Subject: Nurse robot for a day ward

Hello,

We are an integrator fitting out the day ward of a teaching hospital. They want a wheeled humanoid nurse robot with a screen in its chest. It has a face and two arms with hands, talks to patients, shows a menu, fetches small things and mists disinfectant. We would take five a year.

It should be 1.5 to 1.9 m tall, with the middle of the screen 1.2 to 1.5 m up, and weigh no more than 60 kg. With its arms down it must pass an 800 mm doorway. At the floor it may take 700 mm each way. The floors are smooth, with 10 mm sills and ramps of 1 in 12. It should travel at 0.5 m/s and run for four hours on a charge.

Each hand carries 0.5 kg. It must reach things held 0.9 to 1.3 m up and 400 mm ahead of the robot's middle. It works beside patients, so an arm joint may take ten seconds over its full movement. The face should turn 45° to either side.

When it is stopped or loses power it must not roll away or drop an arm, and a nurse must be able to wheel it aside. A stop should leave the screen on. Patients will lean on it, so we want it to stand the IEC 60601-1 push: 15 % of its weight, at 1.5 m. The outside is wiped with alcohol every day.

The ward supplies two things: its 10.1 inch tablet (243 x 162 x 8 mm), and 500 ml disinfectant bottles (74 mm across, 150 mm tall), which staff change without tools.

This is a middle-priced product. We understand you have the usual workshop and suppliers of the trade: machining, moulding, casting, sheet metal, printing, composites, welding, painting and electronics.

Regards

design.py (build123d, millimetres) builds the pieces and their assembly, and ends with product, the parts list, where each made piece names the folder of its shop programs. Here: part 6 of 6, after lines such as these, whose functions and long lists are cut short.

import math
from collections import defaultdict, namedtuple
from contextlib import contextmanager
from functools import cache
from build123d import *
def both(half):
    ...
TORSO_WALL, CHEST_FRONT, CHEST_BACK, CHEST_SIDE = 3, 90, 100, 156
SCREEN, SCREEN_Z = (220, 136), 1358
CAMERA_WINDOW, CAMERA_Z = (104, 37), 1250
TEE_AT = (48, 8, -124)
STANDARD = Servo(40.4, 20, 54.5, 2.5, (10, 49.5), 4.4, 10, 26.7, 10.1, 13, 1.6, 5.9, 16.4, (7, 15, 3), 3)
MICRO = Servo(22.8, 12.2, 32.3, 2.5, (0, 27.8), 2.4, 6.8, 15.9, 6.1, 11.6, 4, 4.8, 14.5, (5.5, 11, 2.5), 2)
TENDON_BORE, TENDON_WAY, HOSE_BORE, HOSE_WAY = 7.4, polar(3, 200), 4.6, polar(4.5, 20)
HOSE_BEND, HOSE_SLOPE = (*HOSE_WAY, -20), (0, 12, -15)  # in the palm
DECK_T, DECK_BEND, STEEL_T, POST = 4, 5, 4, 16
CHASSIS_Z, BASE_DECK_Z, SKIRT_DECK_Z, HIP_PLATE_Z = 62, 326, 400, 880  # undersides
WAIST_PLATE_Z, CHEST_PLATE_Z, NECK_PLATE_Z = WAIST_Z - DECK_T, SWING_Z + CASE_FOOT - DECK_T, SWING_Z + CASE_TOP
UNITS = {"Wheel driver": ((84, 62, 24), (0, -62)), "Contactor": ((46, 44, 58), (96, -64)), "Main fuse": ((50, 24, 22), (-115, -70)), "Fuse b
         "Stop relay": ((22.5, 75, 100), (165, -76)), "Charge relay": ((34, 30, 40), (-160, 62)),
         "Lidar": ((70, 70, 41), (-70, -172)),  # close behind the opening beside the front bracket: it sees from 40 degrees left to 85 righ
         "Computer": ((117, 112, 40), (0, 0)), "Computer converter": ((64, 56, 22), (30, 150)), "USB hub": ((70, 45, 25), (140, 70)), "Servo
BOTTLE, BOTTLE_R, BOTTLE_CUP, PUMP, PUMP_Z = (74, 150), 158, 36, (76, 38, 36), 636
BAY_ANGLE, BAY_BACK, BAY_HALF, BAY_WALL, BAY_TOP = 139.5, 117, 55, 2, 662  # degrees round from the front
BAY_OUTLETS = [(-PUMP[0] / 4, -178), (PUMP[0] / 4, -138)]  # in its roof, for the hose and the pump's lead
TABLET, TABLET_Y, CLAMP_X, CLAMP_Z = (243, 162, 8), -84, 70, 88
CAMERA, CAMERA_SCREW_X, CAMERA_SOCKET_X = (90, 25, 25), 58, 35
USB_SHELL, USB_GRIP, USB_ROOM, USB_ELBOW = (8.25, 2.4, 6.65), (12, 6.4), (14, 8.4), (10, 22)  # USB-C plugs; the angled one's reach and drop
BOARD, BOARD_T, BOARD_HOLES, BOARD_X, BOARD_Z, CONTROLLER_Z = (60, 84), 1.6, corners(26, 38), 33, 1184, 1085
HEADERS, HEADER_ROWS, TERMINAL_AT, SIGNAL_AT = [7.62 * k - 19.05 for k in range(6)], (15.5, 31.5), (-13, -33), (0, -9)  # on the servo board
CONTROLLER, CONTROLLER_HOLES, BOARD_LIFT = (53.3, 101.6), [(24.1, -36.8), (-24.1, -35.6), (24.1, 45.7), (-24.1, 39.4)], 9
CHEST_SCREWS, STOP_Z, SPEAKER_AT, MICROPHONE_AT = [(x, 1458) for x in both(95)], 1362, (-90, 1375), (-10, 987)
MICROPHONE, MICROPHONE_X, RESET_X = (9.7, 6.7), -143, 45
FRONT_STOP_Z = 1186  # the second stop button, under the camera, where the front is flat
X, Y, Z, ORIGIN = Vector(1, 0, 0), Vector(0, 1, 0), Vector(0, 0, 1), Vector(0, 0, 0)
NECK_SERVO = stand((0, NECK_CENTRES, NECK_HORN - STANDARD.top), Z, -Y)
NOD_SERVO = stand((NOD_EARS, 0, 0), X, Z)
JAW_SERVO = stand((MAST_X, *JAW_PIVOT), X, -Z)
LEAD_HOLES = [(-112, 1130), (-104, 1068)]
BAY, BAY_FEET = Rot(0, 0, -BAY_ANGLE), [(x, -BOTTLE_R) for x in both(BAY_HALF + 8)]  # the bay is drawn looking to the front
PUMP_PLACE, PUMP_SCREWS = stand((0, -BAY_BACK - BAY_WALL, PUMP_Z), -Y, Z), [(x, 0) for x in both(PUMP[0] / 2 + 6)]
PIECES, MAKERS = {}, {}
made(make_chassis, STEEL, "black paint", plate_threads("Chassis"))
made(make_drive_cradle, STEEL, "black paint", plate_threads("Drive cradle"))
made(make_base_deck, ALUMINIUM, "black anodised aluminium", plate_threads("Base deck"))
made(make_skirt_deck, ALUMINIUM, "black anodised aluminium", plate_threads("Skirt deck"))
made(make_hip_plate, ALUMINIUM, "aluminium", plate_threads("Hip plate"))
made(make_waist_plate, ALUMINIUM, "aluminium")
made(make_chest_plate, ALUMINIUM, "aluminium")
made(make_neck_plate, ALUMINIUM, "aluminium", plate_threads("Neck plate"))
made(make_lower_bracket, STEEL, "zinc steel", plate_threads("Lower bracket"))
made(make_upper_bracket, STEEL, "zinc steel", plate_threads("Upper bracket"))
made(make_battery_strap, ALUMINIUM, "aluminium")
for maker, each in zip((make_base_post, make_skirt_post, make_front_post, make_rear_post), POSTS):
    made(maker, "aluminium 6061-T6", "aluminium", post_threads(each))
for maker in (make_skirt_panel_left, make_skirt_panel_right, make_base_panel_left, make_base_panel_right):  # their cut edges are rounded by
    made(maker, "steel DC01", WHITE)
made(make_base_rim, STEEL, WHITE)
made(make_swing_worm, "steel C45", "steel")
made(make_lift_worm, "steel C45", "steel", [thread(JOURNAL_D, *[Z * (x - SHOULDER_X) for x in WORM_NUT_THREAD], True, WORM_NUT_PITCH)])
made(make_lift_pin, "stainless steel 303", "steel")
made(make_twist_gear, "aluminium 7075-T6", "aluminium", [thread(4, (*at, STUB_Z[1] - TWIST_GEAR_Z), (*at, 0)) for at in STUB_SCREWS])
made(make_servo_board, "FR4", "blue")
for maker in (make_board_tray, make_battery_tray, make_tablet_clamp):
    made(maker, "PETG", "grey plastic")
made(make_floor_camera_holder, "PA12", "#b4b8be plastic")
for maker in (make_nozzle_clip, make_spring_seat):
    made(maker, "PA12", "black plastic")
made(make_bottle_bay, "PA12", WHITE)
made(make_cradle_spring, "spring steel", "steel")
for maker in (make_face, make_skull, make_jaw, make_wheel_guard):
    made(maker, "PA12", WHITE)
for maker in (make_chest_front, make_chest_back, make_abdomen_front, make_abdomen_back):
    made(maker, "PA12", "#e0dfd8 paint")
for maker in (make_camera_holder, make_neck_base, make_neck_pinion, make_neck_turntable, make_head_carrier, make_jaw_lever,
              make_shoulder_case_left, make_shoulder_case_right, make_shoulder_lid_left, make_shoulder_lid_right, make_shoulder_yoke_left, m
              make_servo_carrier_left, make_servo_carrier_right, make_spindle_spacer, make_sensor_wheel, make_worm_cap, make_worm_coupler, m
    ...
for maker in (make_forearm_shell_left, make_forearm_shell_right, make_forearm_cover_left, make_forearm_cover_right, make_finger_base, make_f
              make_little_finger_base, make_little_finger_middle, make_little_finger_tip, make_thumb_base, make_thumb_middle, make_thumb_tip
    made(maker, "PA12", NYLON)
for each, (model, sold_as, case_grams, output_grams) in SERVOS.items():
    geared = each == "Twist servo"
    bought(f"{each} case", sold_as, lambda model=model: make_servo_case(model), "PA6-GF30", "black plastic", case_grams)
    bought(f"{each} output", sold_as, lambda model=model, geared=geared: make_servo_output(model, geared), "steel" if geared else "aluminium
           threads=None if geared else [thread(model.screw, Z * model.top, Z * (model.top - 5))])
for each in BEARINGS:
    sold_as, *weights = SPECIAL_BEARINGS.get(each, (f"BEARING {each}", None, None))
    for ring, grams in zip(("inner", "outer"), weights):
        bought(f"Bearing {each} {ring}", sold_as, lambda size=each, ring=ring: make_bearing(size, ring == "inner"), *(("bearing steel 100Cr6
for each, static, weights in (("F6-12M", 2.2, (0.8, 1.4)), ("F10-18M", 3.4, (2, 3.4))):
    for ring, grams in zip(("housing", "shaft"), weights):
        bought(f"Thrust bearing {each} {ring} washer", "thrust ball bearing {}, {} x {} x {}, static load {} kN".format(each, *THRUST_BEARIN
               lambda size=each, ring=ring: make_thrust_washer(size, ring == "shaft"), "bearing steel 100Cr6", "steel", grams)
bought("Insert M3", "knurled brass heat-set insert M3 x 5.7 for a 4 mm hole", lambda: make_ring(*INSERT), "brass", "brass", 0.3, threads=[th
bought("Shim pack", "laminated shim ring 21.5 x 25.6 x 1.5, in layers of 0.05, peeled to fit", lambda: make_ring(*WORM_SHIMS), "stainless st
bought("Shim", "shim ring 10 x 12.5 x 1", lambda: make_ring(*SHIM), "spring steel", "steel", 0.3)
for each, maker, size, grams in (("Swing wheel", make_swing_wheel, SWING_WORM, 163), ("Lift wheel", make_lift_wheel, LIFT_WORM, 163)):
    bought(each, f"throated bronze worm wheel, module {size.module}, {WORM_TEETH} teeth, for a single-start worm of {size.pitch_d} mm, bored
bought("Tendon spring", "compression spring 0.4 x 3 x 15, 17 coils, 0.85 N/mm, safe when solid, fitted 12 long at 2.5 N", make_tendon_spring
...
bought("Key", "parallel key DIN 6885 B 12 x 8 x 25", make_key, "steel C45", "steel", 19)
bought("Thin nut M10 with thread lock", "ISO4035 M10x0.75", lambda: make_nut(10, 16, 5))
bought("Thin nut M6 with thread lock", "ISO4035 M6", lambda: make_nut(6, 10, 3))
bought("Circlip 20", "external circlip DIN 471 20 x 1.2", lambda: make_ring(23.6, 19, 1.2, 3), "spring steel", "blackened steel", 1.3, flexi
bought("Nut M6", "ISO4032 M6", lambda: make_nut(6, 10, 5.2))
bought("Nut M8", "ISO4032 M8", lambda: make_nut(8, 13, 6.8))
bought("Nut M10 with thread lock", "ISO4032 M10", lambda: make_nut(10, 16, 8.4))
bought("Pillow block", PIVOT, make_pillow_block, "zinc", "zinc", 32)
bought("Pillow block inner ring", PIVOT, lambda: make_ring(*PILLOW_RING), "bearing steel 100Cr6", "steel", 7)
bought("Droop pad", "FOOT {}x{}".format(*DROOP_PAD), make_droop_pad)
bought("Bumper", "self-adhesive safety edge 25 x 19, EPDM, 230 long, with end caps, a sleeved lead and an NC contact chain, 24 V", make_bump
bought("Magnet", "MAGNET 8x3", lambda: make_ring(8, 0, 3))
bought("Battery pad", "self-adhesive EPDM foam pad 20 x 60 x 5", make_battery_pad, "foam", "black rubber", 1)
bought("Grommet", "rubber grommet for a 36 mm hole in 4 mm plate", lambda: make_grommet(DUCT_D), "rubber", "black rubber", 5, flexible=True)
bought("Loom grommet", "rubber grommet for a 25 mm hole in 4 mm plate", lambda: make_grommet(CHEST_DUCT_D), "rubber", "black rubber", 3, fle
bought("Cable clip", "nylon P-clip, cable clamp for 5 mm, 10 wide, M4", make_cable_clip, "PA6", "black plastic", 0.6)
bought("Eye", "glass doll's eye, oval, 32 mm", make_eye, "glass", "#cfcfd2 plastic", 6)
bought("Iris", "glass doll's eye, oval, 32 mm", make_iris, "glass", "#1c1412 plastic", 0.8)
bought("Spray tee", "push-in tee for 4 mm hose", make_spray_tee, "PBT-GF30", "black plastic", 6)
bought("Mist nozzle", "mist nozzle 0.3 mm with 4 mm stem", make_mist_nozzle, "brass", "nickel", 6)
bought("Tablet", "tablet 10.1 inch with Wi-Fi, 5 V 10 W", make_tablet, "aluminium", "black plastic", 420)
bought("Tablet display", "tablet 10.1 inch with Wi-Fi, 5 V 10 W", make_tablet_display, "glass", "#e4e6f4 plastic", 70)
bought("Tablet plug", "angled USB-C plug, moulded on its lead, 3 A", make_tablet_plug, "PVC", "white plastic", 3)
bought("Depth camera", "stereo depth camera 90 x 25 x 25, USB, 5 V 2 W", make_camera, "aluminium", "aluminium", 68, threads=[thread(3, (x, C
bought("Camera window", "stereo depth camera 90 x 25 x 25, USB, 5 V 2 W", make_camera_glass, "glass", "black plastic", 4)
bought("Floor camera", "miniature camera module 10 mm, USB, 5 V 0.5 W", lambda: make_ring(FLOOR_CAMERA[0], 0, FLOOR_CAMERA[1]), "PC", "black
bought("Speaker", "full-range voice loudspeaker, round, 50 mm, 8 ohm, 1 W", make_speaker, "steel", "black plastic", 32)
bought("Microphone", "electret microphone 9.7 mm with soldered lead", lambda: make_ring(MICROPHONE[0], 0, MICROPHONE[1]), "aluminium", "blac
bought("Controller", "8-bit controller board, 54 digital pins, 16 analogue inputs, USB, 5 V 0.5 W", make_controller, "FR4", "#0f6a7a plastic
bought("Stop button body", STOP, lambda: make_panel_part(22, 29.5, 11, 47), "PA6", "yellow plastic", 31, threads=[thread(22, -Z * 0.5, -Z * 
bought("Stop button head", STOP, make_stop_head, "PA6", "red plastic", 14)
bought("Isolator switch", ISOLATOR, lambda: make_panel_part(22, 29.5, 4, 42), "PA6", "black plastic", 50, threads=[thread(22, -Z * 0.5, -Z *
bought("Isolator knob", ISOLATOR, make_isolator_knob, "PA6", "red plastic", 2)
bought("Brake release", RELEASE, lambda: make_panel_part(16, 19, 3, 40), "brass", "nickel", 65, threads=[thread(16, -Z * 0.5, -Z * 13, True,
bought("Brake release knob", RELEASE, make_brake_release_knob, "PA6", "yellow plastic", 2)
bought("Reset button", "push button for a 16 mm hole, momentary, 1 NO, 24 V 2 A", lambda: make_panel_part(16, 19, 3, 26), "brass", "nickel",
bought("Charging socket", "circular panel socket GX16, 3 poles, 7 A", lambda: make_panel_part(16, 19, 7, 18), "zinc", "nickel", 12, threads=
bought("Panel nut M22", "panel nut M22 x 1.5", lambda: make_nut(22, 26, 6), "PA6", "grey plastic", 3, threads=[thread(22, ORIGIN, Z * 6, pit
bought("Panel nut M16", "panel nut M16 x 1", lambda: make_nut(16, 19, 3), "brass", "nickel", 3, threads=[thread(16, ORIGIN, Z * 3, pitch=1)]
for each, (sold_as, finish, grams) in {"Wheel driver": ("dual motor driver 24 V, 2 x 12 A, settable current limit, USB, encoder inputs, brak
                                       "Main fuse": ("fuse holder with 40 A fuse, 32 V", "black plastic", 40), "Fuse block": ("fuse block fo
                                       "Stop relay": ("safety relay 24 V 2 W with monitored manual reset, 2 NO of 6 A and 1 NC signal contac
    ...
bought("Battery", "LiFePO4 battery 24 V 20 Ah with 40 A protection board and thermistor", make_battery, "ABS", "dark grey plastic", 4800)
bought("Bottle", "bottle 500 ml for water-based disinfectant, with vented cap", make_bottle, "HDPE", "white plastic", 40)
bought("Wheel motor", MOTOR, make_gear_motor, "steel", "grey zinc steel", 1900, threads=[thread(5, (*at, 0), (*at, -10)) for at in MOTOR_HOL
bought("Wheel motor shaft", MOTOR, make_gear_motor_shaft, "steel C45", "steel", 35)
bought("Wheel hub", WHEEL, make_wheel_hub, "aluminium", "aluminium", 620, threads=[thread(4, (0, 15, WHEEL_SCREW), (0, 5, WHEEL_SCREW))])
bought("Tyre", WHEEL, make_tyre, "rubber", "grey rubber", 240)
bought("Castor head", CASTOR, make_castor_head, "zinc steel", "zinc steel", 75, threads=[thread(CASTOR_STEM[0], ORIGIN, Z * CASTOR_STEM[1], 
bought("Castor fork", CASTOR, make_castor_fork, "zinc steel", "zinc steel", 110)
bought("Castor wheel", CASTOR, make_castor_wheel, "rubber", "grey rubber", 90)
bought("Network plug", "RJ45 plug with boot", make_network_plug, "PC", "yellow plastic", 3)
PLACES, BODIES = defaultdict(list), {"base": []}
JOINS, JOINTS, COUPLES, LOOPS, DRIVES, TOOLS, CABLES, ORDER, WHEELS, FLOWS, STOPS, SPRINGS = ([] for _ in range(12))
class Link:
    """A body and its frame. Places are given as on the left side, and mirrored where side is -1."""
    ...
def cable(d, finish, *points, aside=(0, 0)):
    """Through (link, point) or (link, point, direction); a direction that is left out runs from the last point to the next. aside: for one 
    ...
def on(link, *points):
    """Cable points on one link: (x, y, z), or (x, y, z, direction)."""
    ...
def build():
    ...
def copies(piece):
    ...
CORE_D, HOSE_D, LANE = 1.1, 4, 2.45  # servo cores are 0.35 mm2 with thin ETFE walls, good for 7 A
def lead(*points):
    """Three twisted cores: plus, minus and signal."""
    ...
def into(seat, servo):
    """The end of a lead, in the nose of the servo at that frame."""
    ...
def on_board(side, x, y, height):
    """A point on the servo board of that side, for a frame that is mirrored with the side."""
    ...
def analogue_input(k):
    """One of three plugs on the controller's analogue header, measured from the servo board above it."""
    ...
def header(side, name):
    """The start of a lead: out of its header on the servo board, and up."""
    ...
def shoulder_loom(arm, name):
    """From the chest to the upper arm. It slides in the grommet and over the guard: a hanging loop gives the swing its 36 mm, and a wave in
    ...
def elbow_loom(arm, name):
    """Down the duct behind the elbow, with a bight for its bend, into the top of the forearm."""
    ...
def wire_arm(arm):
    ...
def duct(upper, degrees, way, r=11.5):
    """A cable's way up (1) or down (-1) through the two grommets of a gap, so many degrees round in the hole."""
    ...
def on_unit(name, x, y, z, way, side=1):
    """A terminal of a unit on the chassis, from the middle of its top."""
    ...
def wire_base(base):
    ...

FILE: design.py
def wire_torso(base, arms, neck, head):
    run = lambda d, finish, *points: cable(d, finish, *on(base, *points))
    deck_top, black = SKIRT_DECK_Z + DECK_T, "black plastic"
    to_computer = lambda x, y: [(x, y, 600, -Z), (x, y, deck_top + UNITS["Computer"][0][2], -Z)]
    for side in (-1, 1):
        board = lambda x, y, height: tuple(Link(side=side).point(on_board(side, x, y, height)))
        run(9, "#e06a10 plastic", (side * 115, -85, deck_top + 16, -Y), (side * 90, -135, 475), (36 + side * 5, -140, 560, Z), (36 + side * 5, -112, 770, Z), *duct(True, 90 - 90 * side, 1, 4.6),
            (side * BOARD_X + 12, 16, 1110, Z), (*board(*TERMINAL_AT, 16), -Y))
        run(1.2, "grey plastic", (*board(*SIGNAL_AT, 9), Y), (*board(SIGNAL_AT[0], SIGNAL_AT[1] - 22, 28), -Z), (*board(SIGNAL_AT[0], CONTROLLER_Z + 45.5 - BOARD_Z, 8.4), -Y))
        run(1.2, "grey plastic", (*board(SIGNAL_AT[0] - 10, SIGNAL_AT[1], 9), Y), (*board(-14, SIGNAL_AT[1] - 22, 31), -Z), (*board(*analogue_input(0)), -Y))
        run(4, black, (side * BOARD_X - 11, -24, CONTROLLER_Z - CONTROLLER[1] / 2 - 6, -Z), *duct(True, 270 + 20 * side, -1), *to_computer(side * 10, -20))
    run(4, black, (CAMERA_SOCKET_X, CAMERA[2] + 1 - CHEST_FRONT, CAMERA_Z, Y), (20, -35, CAMERA_Z - 2), (0, -8, 1200, -Z), (0, -8, 1000, -Z), *duct(True, 330, -1), *to_computer(30, -20))
    (x0, z0), (x1, z1) = LEAD_HOLES
    (_, _, hub_height), hub = UNITS["USB hub"]
    plug = ((TABLET[0] + USB_ELBOW[0]) / 2 + 1, TABLET_Y + TABLET[2] / 2)
    run(3, "white plastic", (*plug, SCREEN_Z - USB_ELBOW[1], -Z), (*plug, 1326, -Z), (105, -63, 1297, -X), (-80, -63, 1286, -X), (-96, -30, 1225), (-96, 22, z0 + 22),
        (x0 - 20, 32, z0, -X), (-144, 32, (z0 + z1) / 2, -Z), (x1 - 17, 32, z1, X), (-70, 22, 1010), *duct(True, 210, -1), (30, 10, 700), (120, 40, 520), (*hub, deck_top + hub_height, -Z))
    run(2.5, black, (MICROPHONE_X, *MICROPHONE_AT, X), (-50, 8, 985), *duct(True, 172, -1), *to_computer(-40, 10))
    run(3, black, (SPEAKER_AT[0], CHEST_BACK - TORSO_WALL - 16, SPEAKER_AT[1], -Y), (-78, 70, 1360), (-70, 89, CHEST_PLATE_Z, -Z), (-78, 60, 1240), (-40, 22, 1120), *duct(True, 140, -1), *to_computer(-30, 30))
    # One six-core lead from the stop relay serves the stop button on the back; from there three pairs go on to the reset button, to an input of the left controller and to the stop button in front
    run(4, black, (0, CHEST_BACK - 47, STOP_Z, -Y), (0, 28, CHEST_PLATE_Z, -Z), *duct(True, 104, -1), (20, -30, 620), *duct(False, 90, -1, 0), (110, -95, 250), on_unit("Stop relay", 0, -18, 0, -Z))
    run(2.5, black, (5, CHEST_BACK - 47, STOP_Z - 4, -Y), (12, 44, STOP_Z - 14, -Z), (28, 58, STOP_Z - 24, X), (RESET_X, 65, STOP_Z - 10, Z), (RESET_X, CHEST_BACK - 26, STOP_Z, Y))
    run(2.5, black, (-5, CHEST_BACK - 47, STOP_Z, -Y), (-5, 28, CHEST_PLATE_Z, -Z), (-4, 8, 1150, -Z), (*on_board(1, 24.1, CONTROLLER_Z + 20 - BOARD_Z, 8.4), -Y))
    run(2.5, black, (0, 40 - CHEST_FRONT, FRONT_STOP_Z + 9.5, Z), (-8, -47, 1236), (-8, -8, 1285), (-12, 18, CHEST_PLATE_Z, Z), (-6, CHEST_BACK - 47, STOP_Z + 5, Y))
    bay, pump, (hose_hole, lead_hole) = base.at(BAY), base.at(BAY * PUMP_PLACE), BAY_OUTLETS
    inlet, outlet = [(-PUMP[0] / 4, y, PUMP[2] + 8) for y in both(9)]
    lead(*header(1, "pump")[:2], *on(base, (58, 6, 1222, Y), (50, 20, 1150, -Z), *duct(True, 70, -1), (-25, 85, 760)), *on(bay, (*lead_hole, BAY_TOP + 8, -Z), (*lead_hole, PUMP_Z + 14, -Z)))
    run(HOSE_D, "clear", *[(*bay.point((0, -BOTTLE_R, deck_top + z)), Z) for z in (8, BOTTLE[1] + 6)], tuple(bay.point((-14, -182, 605))), (*pump.point(inlet), pump.way(-Z)))  # it pulls out of the cap
    arm, (x, y, z) = arms[0], TEE_AT
    cable(HOSE_D, black, *on(pump, (*outlet, Z)), *on(bay, (*hose_hole, BAY_TOP - 3, Z), (*hose_hole, BAY_TOP + 6, Z)), *on(base, (-15, 80, 790), *duct(True, 38, 1), (60, 10, 1130), (60, 14, 1245, Z)), *shoulder_loom(arm, "hose"), *on(arm.upper, (-23, 14, -178, -Z)), *elbow_loom(arm, "hose"),
          *on(arm.forearm, (-14, 20, -56), (-16, 34, -88, -Z), (-16, 33, -126, -Z), (-17.5, 27, -160), (-19.5, 10, -188), (-13, -4, -203), (0, -7, -218)),
          *on(arm.hand, (*HOSE_WAY, 62, -Z), (*HOSE_WAY, -16, -Z), (*(Vector(HOSE_BEND) + Vector(HOSE_SLOPE) * 0.25), HOSE_SLOPE), (*(Vector(HOSE_BEND) + Vector(HOSE_SLOPE) * 0.7), HOSE_SLOPE), (10, 15, -46), (40, 15, -80), (x, y, z + 17, -Z)))
    lead(*header(1, "neck"), *on(base, (6, 5, CHEST_PLATE_Z, Z), (0, 19, 1392, Z)), *into(base.at(NECK_SERVO), STANDARD))
    for name, x, points, seat, servo in (("nod", -3.4, on(neck, (-4, 4, -38), (-9, 13, -31), (-12, 18, -12, Z), (-13.7, 17, 10, Z), (-13.7, 8, 19, -Y)), neck.at(NOD_SERVO), STANDARD),
                                         ("jaw", -0.8, on(neck, (-1.4, 3.6, -39), (-3, 14, -33), (-17, 20, -12, Z)) + on(head, (-25.9, 16, 28)), head.at(JAW_SERVO), MICRO)):
        lead(*header(-1, name), *on(base, (x - 8, 0, CHEST_PLATE_Z, Z)), *on(neck, (x, 2, -90, Z), (x, 1.5, -48, Z)), *points, *into(seat, servo))


def wire(base, arms, neck, head):
    wire_base(base)
    wire_torso(base, arms, neck, head)
    for arm in arms:
        wire_arm(arm)


if __name__ == "__main__":
    build()
    assembly = Compound(children=[
        *copies("Chassis"),  # Chassis
        *copies("Magnet"),  # Magnet
        *copies("Base post"),  # Base post
        *copies("Cap screw M6x16 with nylon patch"),  # Cap screw M6x16 with nylon patch
        *copies("Droop pad"),  # Droop pad
        *copies("Spring seat"),  # Spring seat
        *copies("Cap screw M4x10 with nylon patch"),  # Cap screw M4x10 with nylon patch
        *copies("Pillow block"),  # Pillow block
        *copies("Pillow block inner ring"),  # Pillow block inner ring
        *copies("Cap screw M4x8 with nylon patch"),  # Cap screw M4x8 with nylon patch
        *copies("Drive cradle"),  # Drive cradle
        *copies("Cradle spring"),  # Cradle spring
        *copies("Cap screw M8x30 with nylon patch"),  # Cap screw M8x30 with nylon patch
        *copies("Nut M8"),  # Nut M8
        *copies("Wheel motor"),  # Wheel motor
        *copies("Wheel motor shaft"),  # Wheel motor shaft
        *copies("Cap screw M5x10 with nylon patch"),  # Cap screw M5x10 with nylon patch
        *copies("Tyre"),  # Tyre
        *copies("Wheel hub"),  # Wheel hub
        *copies("Set screw M4x8 with nylon patch"),  # Set screw M4x8 with nylon patch
        *copies("Castor head"),  # Castor head
        *copies("Castor fork"),  # Castor fork
        *copies("Castor wheel"),  # Castor wheel
        *copies("Nut M10 with thread lock"),  # Nut M10 with thread lock
        *copies("Wheel driver"),  # Wheel driver
        *copies("Contactor"),  # Contactor
        *copies("Main fuse"),  # Main fuse
        *copies("Fuse block"),  # Fuse block
        *copies("Stop relay"),  # Stop relay
        *copies("Charge relay"),  # Charge relay
        *copies("Battery tray"),  # Battery tray
        *copies("Base deck"),  # Base deck
        *copies("Grommet"),  # Grommet
        *copies("Cable clip"),  # Cable clip
        *copies("Button screw M4x6 with nylon patch"),  # Button screw M4x6 with nylon patch
        *copies("Lidar"),  # Lidar
        *copies("Lower bracket"),  # Lower bracket
        *copies("Isolator switch"),  # Isolator switch
        *copies("Isolator knob"),  # Isolator knob
        *copies("Panel nut M22"),  # Panel nut M22
        *copies("Charging socket"),  # Charging socket
        *copies("Panel nut M16"),  # Panel nut M16
        *copies("Brake release"),  # Brake release
        *copies("Brake release knob"),  # Brake release knob
        *copies("Skirt deck"),  # Skirt deck
        *copies("Computer"),  # Computer
        *copies("Computer converter"),  # Computer converter
        *copies("USB hub"),  # USB hub
        *copies("Servo converter"),  # Servo converter
        *copies("Skirt post"),  # Skirt post
        *copies("Bottle bay"),  # Bottle bay
        *copies("Pump"),  # Pump
        *copies("Tapping screw 4.2x13"),  # Tapping screw 4.2x13
        *copies("Hip plate"),  # Hip plate
        *copies("Upper bracket"),  # Upper bracket
        *copies("Board tray"),  # Board tray
        *copies("Controller"),  # Controller
        *copies("Tapping screw 2.9x9.5"),  # Tapping screw 2.9x9.5
        *copies("Servo board"),  # Servo board
        *copies("Waist plate"),  # Waist plate
        *copies("Front post"),  # Front post
        *copies("Cap screw M4x12 with nylon patch"),  # Cap screw M4x12 with nylon patch
        *copies("Rear post"),  # Rear post
        *copies("Hexagon bolt M6x65 with nylon patch"),  # Hexagon bolt M6x65 with nylon patch
        *copies("Nut M6"),  # Nut M6
        *copies("Chest plate"),  # Chest plate
        *copies("Loom grommet"),  # Loom grommet
        *copies("Button screw M6x16 with nylon patch"),  # Button screw M6x16 with nylon patch
        *copies("Shoulder case left"),  # Shoulder case left
        *copies("Pin 4x24"),  # Pin 4x24
        *copies("Bearing 6808 outer"),  # Bearing 6808 outer
        *copies("Bearing 6808 inner"),  # Bearing 6808 inner
        *copies("Potentiometer body"),  # Potentiometer body
        *copies("Potentiometer shaft"),  # Potentiometer shaft
        *copies("Tapping screw 2.2x6.5"),  # Tapping screw 2.2x6.5
        *copies("Sensor gear"),  # Sensor gear
        *copies("Shoulder yoke left"),  # Shoulder yoke left
        *copies("Sensor wheel"),  # Sensor wheel
        *copies("Key"),  # Key
        *copies("Swing worm"),  # Swing worm
        *copies("Bearing 7000 outer"),  # Bearing 7000 outer
        *copies("Bearing 7000 inner"),  # Bearing 7000 inner
        *copies("Pin 3x18"),  # Pin 3x18
        *copies("Worm coupler"),  # Worm coupler
        *copies("Swing wheel"),  # Swing wheel
        *copies("Spindle spacer"),  # Spindle spacer
        *copies("Shoulder lid left"),  # Shoulder lid left
        *copies("Tapping screw 3.5x16"),  # Tapping screw 3.5x16
        *copies("Shim pack"),  # Shim pack
        *copies("Worm cap"),  # Worm cap
        *copies("Tapping screw 3.5x13"),  # Tapping screw 3.5x13
        *copies("Swing servo case"),  # Swing servo case
        *copies("Swing servo output"),  # Swing servo output
        *copies("Lift worm"),  # Lift worm
        *copies("Bearing 6800 outer"),  # Bearing 6800 outer
        *copies("Bearing 6800 inner"),  # Bearing 6800 inner
        *copies("Shim"),  # Shim
        *copies("Thrust bearing F10-18M housing washer"),  # Thrust bearing F10-18M housing washer
        *copies("Thrust bearing F10-18M shaft washer"),  # Thrust bearing F10-18M shaft washer
        *copies("Thin nut M10 with thread lock"),  # Thin nut M10 with thread lock
        *copies("Servo carrier left"),  # Servo carrier left
        *copies("Tapping screw 2.9x16"),  # Tapping screw 2.9x16
        *copies("Lift servo case"),  # Lift servo case
        *copies("Lift servo output"),  # Lift servo output
        *copies("Bearing 608 outer"),  # Bearing 608 outer
        *copies("Bearing 608 inner"),  # Bearing 608 inner
        *copies("Palm left"),  # Palm left
        *copies("Finger base"),  # Finger base
        *copies("Knurled pin 3x16"),  # Knurled pin 3x16
        *copies("Finger middle"),  # Finger middle
        *copies("Finger tip"),  # Finger tip
        *copies("Ring fold left"),  # Ring fold left
        *copies("Little fold left"),  # Little fold left
        *copies("Little finger base"),  # Little finger base
        *copies("Knurled pin 3x12"),  # Knurled pin 3x12
        *copies("Little finger middle"),  # Little finger middle
        *copies("Little finger tip"),  # Little finger tip
        *copies("Thumb base"),  # Thumb base
        *copies("Knurled pin 3x18"),  # Knurled pin 3x18
        *copies("Thumb middle"),  # Thumb middle
        *copies("Thumb tip"),  # Thumb tip
        *copies("Knurled pin 3x60"),  # Knurled pin 3x60
        *copies("Nozzle clip"),  # Nozzle clip
        *copies("Spray tee"),  # Spray tee
        *copies("Mist nozzle"),  # Mist nozzle
        *copies("Wrist housing left"),  # Wrist housing left
        *copies("Bearing 6803 outer"),  # Bearing 6803 outer
        *copies("Bearing 6803 inner"),  # Bearing 6803 inner
        *copies("Wrist shaft"),  # Wrist shaft
        *copies("Wrist servo case"),  # Wrist servo case
        *copies("Wrist servo output"),  # Wrist servo output
        *copies("Wrist pinion"),  # Wrist pinion
        *copies("Pan screw M3x6 with nylon patch"),  # Pan screw M3x6 with nylon patch
        *copies("Tapping screw 3.5x9.5"),  # Tapping screw 3.5x9.5
        *copies("Servo bed left"),  # Servo bed left
        *copies("Finger and neck servo case"),  # Finger and neck servo case
        *copies("Finger and neck servo output"),  # Finger and neck servo output
        *copies("Tendon pulley"),  # Tendon pulley
        *copies("Tendon spring"),  # Tendon spring
        *copies("Tendon eyelet"),  # Tendon eyelet
        *copies("Forearm shell left"),  # Forearm shell left
        *copies("Tapping screw 2.9x13"),  # Tapping screw 2.9x13
        *copies("Knurled pin 4x50"),  # Knurled pin 4x50
        *copies("Forearm cover left"),  # Forearm cover left
        *copies("Tapping screw 2.2x9.5"),  # Tapping screw 2.2x9.5
        *copies("Upper arm frame left"),  # Upper arm frame left
        *copies("Bearing 6805 outer"),  # Bearing 6805 outer
        *copies("Bearing 6805 inner"),  # Bearing 6805 inner
        *copies("Twist gear"),  # Twist gear
        *copies("Gimbal"),  # Gimbal
        *copies("Insert M3"),  # Insert M3
        *copies("Cap screw M4x50 with nylon patch"),  # Cap screw M4x50 with nylon patch
        *copies("Lift wheel"),  # Lift wheel
        *copies("Pin 4x30"),  # Pin 4x30
        *copies("Twist servo case"),  # Twist servo case
        *copies("Twist servo output"),  # Twist servo output
        *copies("Elbow rocker"),  # Elbow rocker
        *copies("Thrust bearing F6-12M housing washer"),  # Thrust bearing F6-12M housing washer
        *copies("Thrust bearing F6-12M shaft washer"),  # Thrust bearing F6-12M shaft washer
        *copies("Lead screw"),  # Lead screw
        *copies("Thin nut M6 with thread lock"),  # Thin nut M6 with thread lock
        *copies("Pin 2x14"),  # Pin 2x14
        *copies("Screw coupler"),  # Screw coupler
        *copies("Elbow servo case"),  # Elbow servo case
        *copies("Elbow servo output"),  # Elbow servo output
        *copies("Elbow piston"),  # Elbow piston
        *copies("Lead nut"),  # Lead nut
        *copies("Pull dowel 8x20"),  # Pull dowel 8x20
        *copies("Bearing 688 outer"),  # Bearing 688 outer
        *copies("Bearing 688 inner"),  # Bearing 688 inner
        *copies("Pin 8x50"),  # Pin 8x50
        *copies("Clevis pin"),  # Clevis pin
        *copies("E-clip"),  # E-clip
        *copies("Arm socket"),  # Arm socket
        *copies("Arm plug"),  # Arm plug
        *copies("Inner cover left"),  # Inner cover left
        *copies("Shoulder case right"),  # Shoulder case right
        *copies("Shoulder yoke right"),  # Shoulder yoke right
        *copies("Shoulder lid right"),  # Shoulder lid right
        *copies("Servo carrier right"),  # Servo carrier right
        *copies("Palm right"),  # Palm right
        *copies("Ring fold right"),  # Ring fold right
        *copies("Little fold right"),  # Little fold right
        *copies("Hand cover"),  # Hand cover
        *copies("Wrist housing right"),  # Wrist housing right
        *copies("Servo bed right"),  # Servo bed right
        *copies("Forearm shell right"),  # Forearm shell right
        *copies("Forearm cover right"),  # Forearm cover right
        *copies("Upper arm frame right"),  # Upper arm frame right
        *copies("Inner cover right"),  # Inner cover right
        *copies("Neck base"),  # Neck base
        *copies("Neck plate"),  # Neck plate
        *copies("Neck pinion"),  # Neck pinion
        *copies("Bearing 6804 outer"),  # Bearing 6804 outer
        *copies("Bearing 6804 inner"),  # Bearing 6804 inner
        *copies("Neck turntable"),  # Neck turntable
        *copies("Circlip 20"),  # Circlip 20
        *copies("Head carrier"),  # Head carrier
        *copies("Knurled pin 5x16"),  # Knurled pin 5x16
        *copies("Jaw servo case"),  # Jaw servo case
        *copies("Jaw servo output"),  # Jaw servo output
        *copies("Jaw lever"),  # Jaw lever
        *copies("Cap screw M2x6 with nylon patch"),  # Cap screw M2x6 with nylon patch
        *copies("Face"),  # Face
        *copies("Eye"),  # Eye
        *copies("Iris"),  # Iris
        *copies("Jaw"),  # Jaw
        *copies("Skull"),  # Skull
        *copies("Battery"),  # Battery
        *copies("Battery strap"),  # Battery strap
        *copies("Battery pad"),  # Battery pad
        *copies("Base panel left"),  # Base panel left
        *copies("Base rim"),  # Base rim
        *copies("Wheel guard"),  # Wheel guard
        *copies("Bumper"),  # Bumper
        *copies("Skirt panel left"),  # Skirt panel left
        *copies("Base panel right"),  # Base panel right
        *copies("Skirt panel right"),  # Skirt panel right
        *copies("Bottle"),  # Bottle
        *copies("Floor camera holder"),  # Floor camera holder
        *copies("Button screw M4x8 with nylon patch"),  # Button screw M4x8 with nylon patch
        *copies("Floor camera"),  # Floor camera
        *copies("Lift pin"),  # Lift pin
        *copies("Set screw M3x16 with nylon patch"),  # Set screw M3x16 with nylon patch
        *copies("Outer cover"),  # Outer cover
        *copies("Shoulder cap"),  # Shoulder cap
        *copies("Abdomen front"),  # Abdomen front
        *copies("Microphone"),  # Microphone
        *copies("Stop button body"),  # Stop button body
        *copies("Stop button head"),  # Stop button head
        *copies("Chest front"),  # Chest front
        *copies("Tablet"),  # Tablet
        *copies("Tablet display"),  # Tablet display
        *copies("Tablet plug"),  # Tablet plug
        *copies("Tablet clamp"),  # Tablet clamp
        *copies("Camera holder"),  # Camera holder
        *copies("Depth camera"),  # Depth camera
        *copies("Camera window"),  # Camera window
        *copies("Tapping screw 3.5x25"),  # Tapping screw 3.5x25
        *copies("Chest back"),  # Chest back
        *copies("Reset button"),  # Reset button
        *copies("Speaker"),  # Speaker
        *copies("Abdomen back"),  # Abdomen back
        *copies("Cap screw M4x16 with nylon patch"),  # Cap screw M4x16 with nylon patch
        *copies("Network plug"),  # Network plug
    ])

    product = {
        "name": "Nurse robot, wheeled humanoid with chest screen",
        "yearly": 5,

        "pieces": {name: PIECES[name] for name in PLACES},
        "bodies": BODIES,
        "joins": JOINS,
        "joints": JOINTS,
        "stops": STOPS,
        "springs": SPRINGS,
        "loops": LOOPS,
        "couples": COUPLES,
        "drives": DRIVES,
        "tools": TOOLS,
        "rolls": {"along": [0, -1, 0], "wheels": WHEELS},
        "order": ORDER,
        # Supply rails, all:
        #   24 V, 40 A: battery, main fuse, isolator, and the right fuse block: computer's converter 5 A; stop relay and contactor coil 3 A
        #   24 V switched: behind the contactor, to the left fuse block: wheel driver with the brakes 15 A, servo converters 15 A each. With every motor stalled the battery gives 30 A
        #   charging, 4 A: socket, charge relay with its 5 A fuse, main fuse; so the isolator may be off. The charger works that relay through the third pin: without it the socket is dead
        #   0 V: from the battery to the negative bus of both blocks. Each branch is one two-core lead, and the frame carries no current
        #   6 V, 40 A, twice: from each servo converter by an orange feed of 2 x 4 mm2 to the XT60 plug of one servo board, which has a shunt and a resettable fuse for each header
        #     at stall: swing 4.4 A, lift 3.5, twist 3.2, elbow 2.6, fingers and neck 2.3 each, wrist 1.5, pump or jaw 0.7; 30 A a side
        #     each arm servo's and neck servo's fuse holds its rated current and trips below its stall
        #   12 V, 5 A: from the computer's converter, which the stop button leaves on, to the computer (3 A) and the USB hub (1.5 A)
        #   5 V: 3 A from the hub for the tablet; the computer's USB ports for the rest
        # Drivers and inputs:
        #   wheel motors and their encoders: the wheel driver, by one six-core lead each, limited to 4.5 A and to ramps of 0.4 m/s2; it takes its orders by USB
        #   wheel brakes: the wheel driver's brake output in series with one contact of the stop relay, by a two-core lead each; they close at rest, and if either drops out. Contactor coil: the relay's other contact
        #     the release knob frees both by Bowden cables without power, so that the robot can be wheeled away
        #   both stop buttons, four bumpers, the release knob's and the charge relay's NC contacts: in series in the stop relay's loop. Once that has opened, only the reset button closes the relay; its signal contact tells the left controller
        #   ten servos of each arm: headers of that side's servo board, by three-core leads, eight of them through the arm's plug; a ribbon brings the pulses from the controller below it and takes twelve currents to its analogue inputs
        #     it backs a shoulder off at 1.4 A (12.4 N m), or when the joint lags its order; it eases a grip until the finger's servo draws 0.4 A (2.4 W)
        #   neck turn and spray pump: the left board. Nod and jaw: the right board
        #   swing, lift and elbow potentiometers: their own servos, by three wires each; swing and lift also go to two analogue inputs
        #   controllers, depth camera, floor camera, lidar and hub: USB. Speaker and microphone: the computer's audio sockets. Its fan is inside it
        #   the battery's protection board: USB, to report charge and heat
        # A 4 mm key winds swing and lift back by hand, from outside
        # The leads are tied to the posts and to each other every 150 mm; ties, and the plugs at boards and units, are left out
        "cables": CABLES,
        "show": [
            {"move": {"roll": 300, "neck turn": -25}, "seconds": 1.2},
            {"move": {"right swing": 50, "right lift": 12, "right elbow": 50, "right wrist": 50, "right thumb": -28, "neck nod": 12}, "seconds": 1.6},
            {"move": {"right index": 45, "right middle": 45, "right ring": 60, "right little": 60, "neck nod": 0}, "seconds": 0.8},
            {"move": {"left swing": 40, "left lift": 25, "left twist": 15, "left elbow": 40, "left wrist": -60, "right twist": -20, "neck turn": 30, "jaw": 12}, "seconds": 1.6},
            {"move": {"left index": -60, "left middle": -50, "left little": -45, "left twist": -15, "neck turn": 0, "jaw": 0}, "seconds": 1},
        ],
        "spec": {"grams": 45000, "volts": 24, "watts": 110, "run_hours": 4, "flows": FLOWS},  # the weight is a budget; with leads and disinfectant the estimate is 53 kg
    }
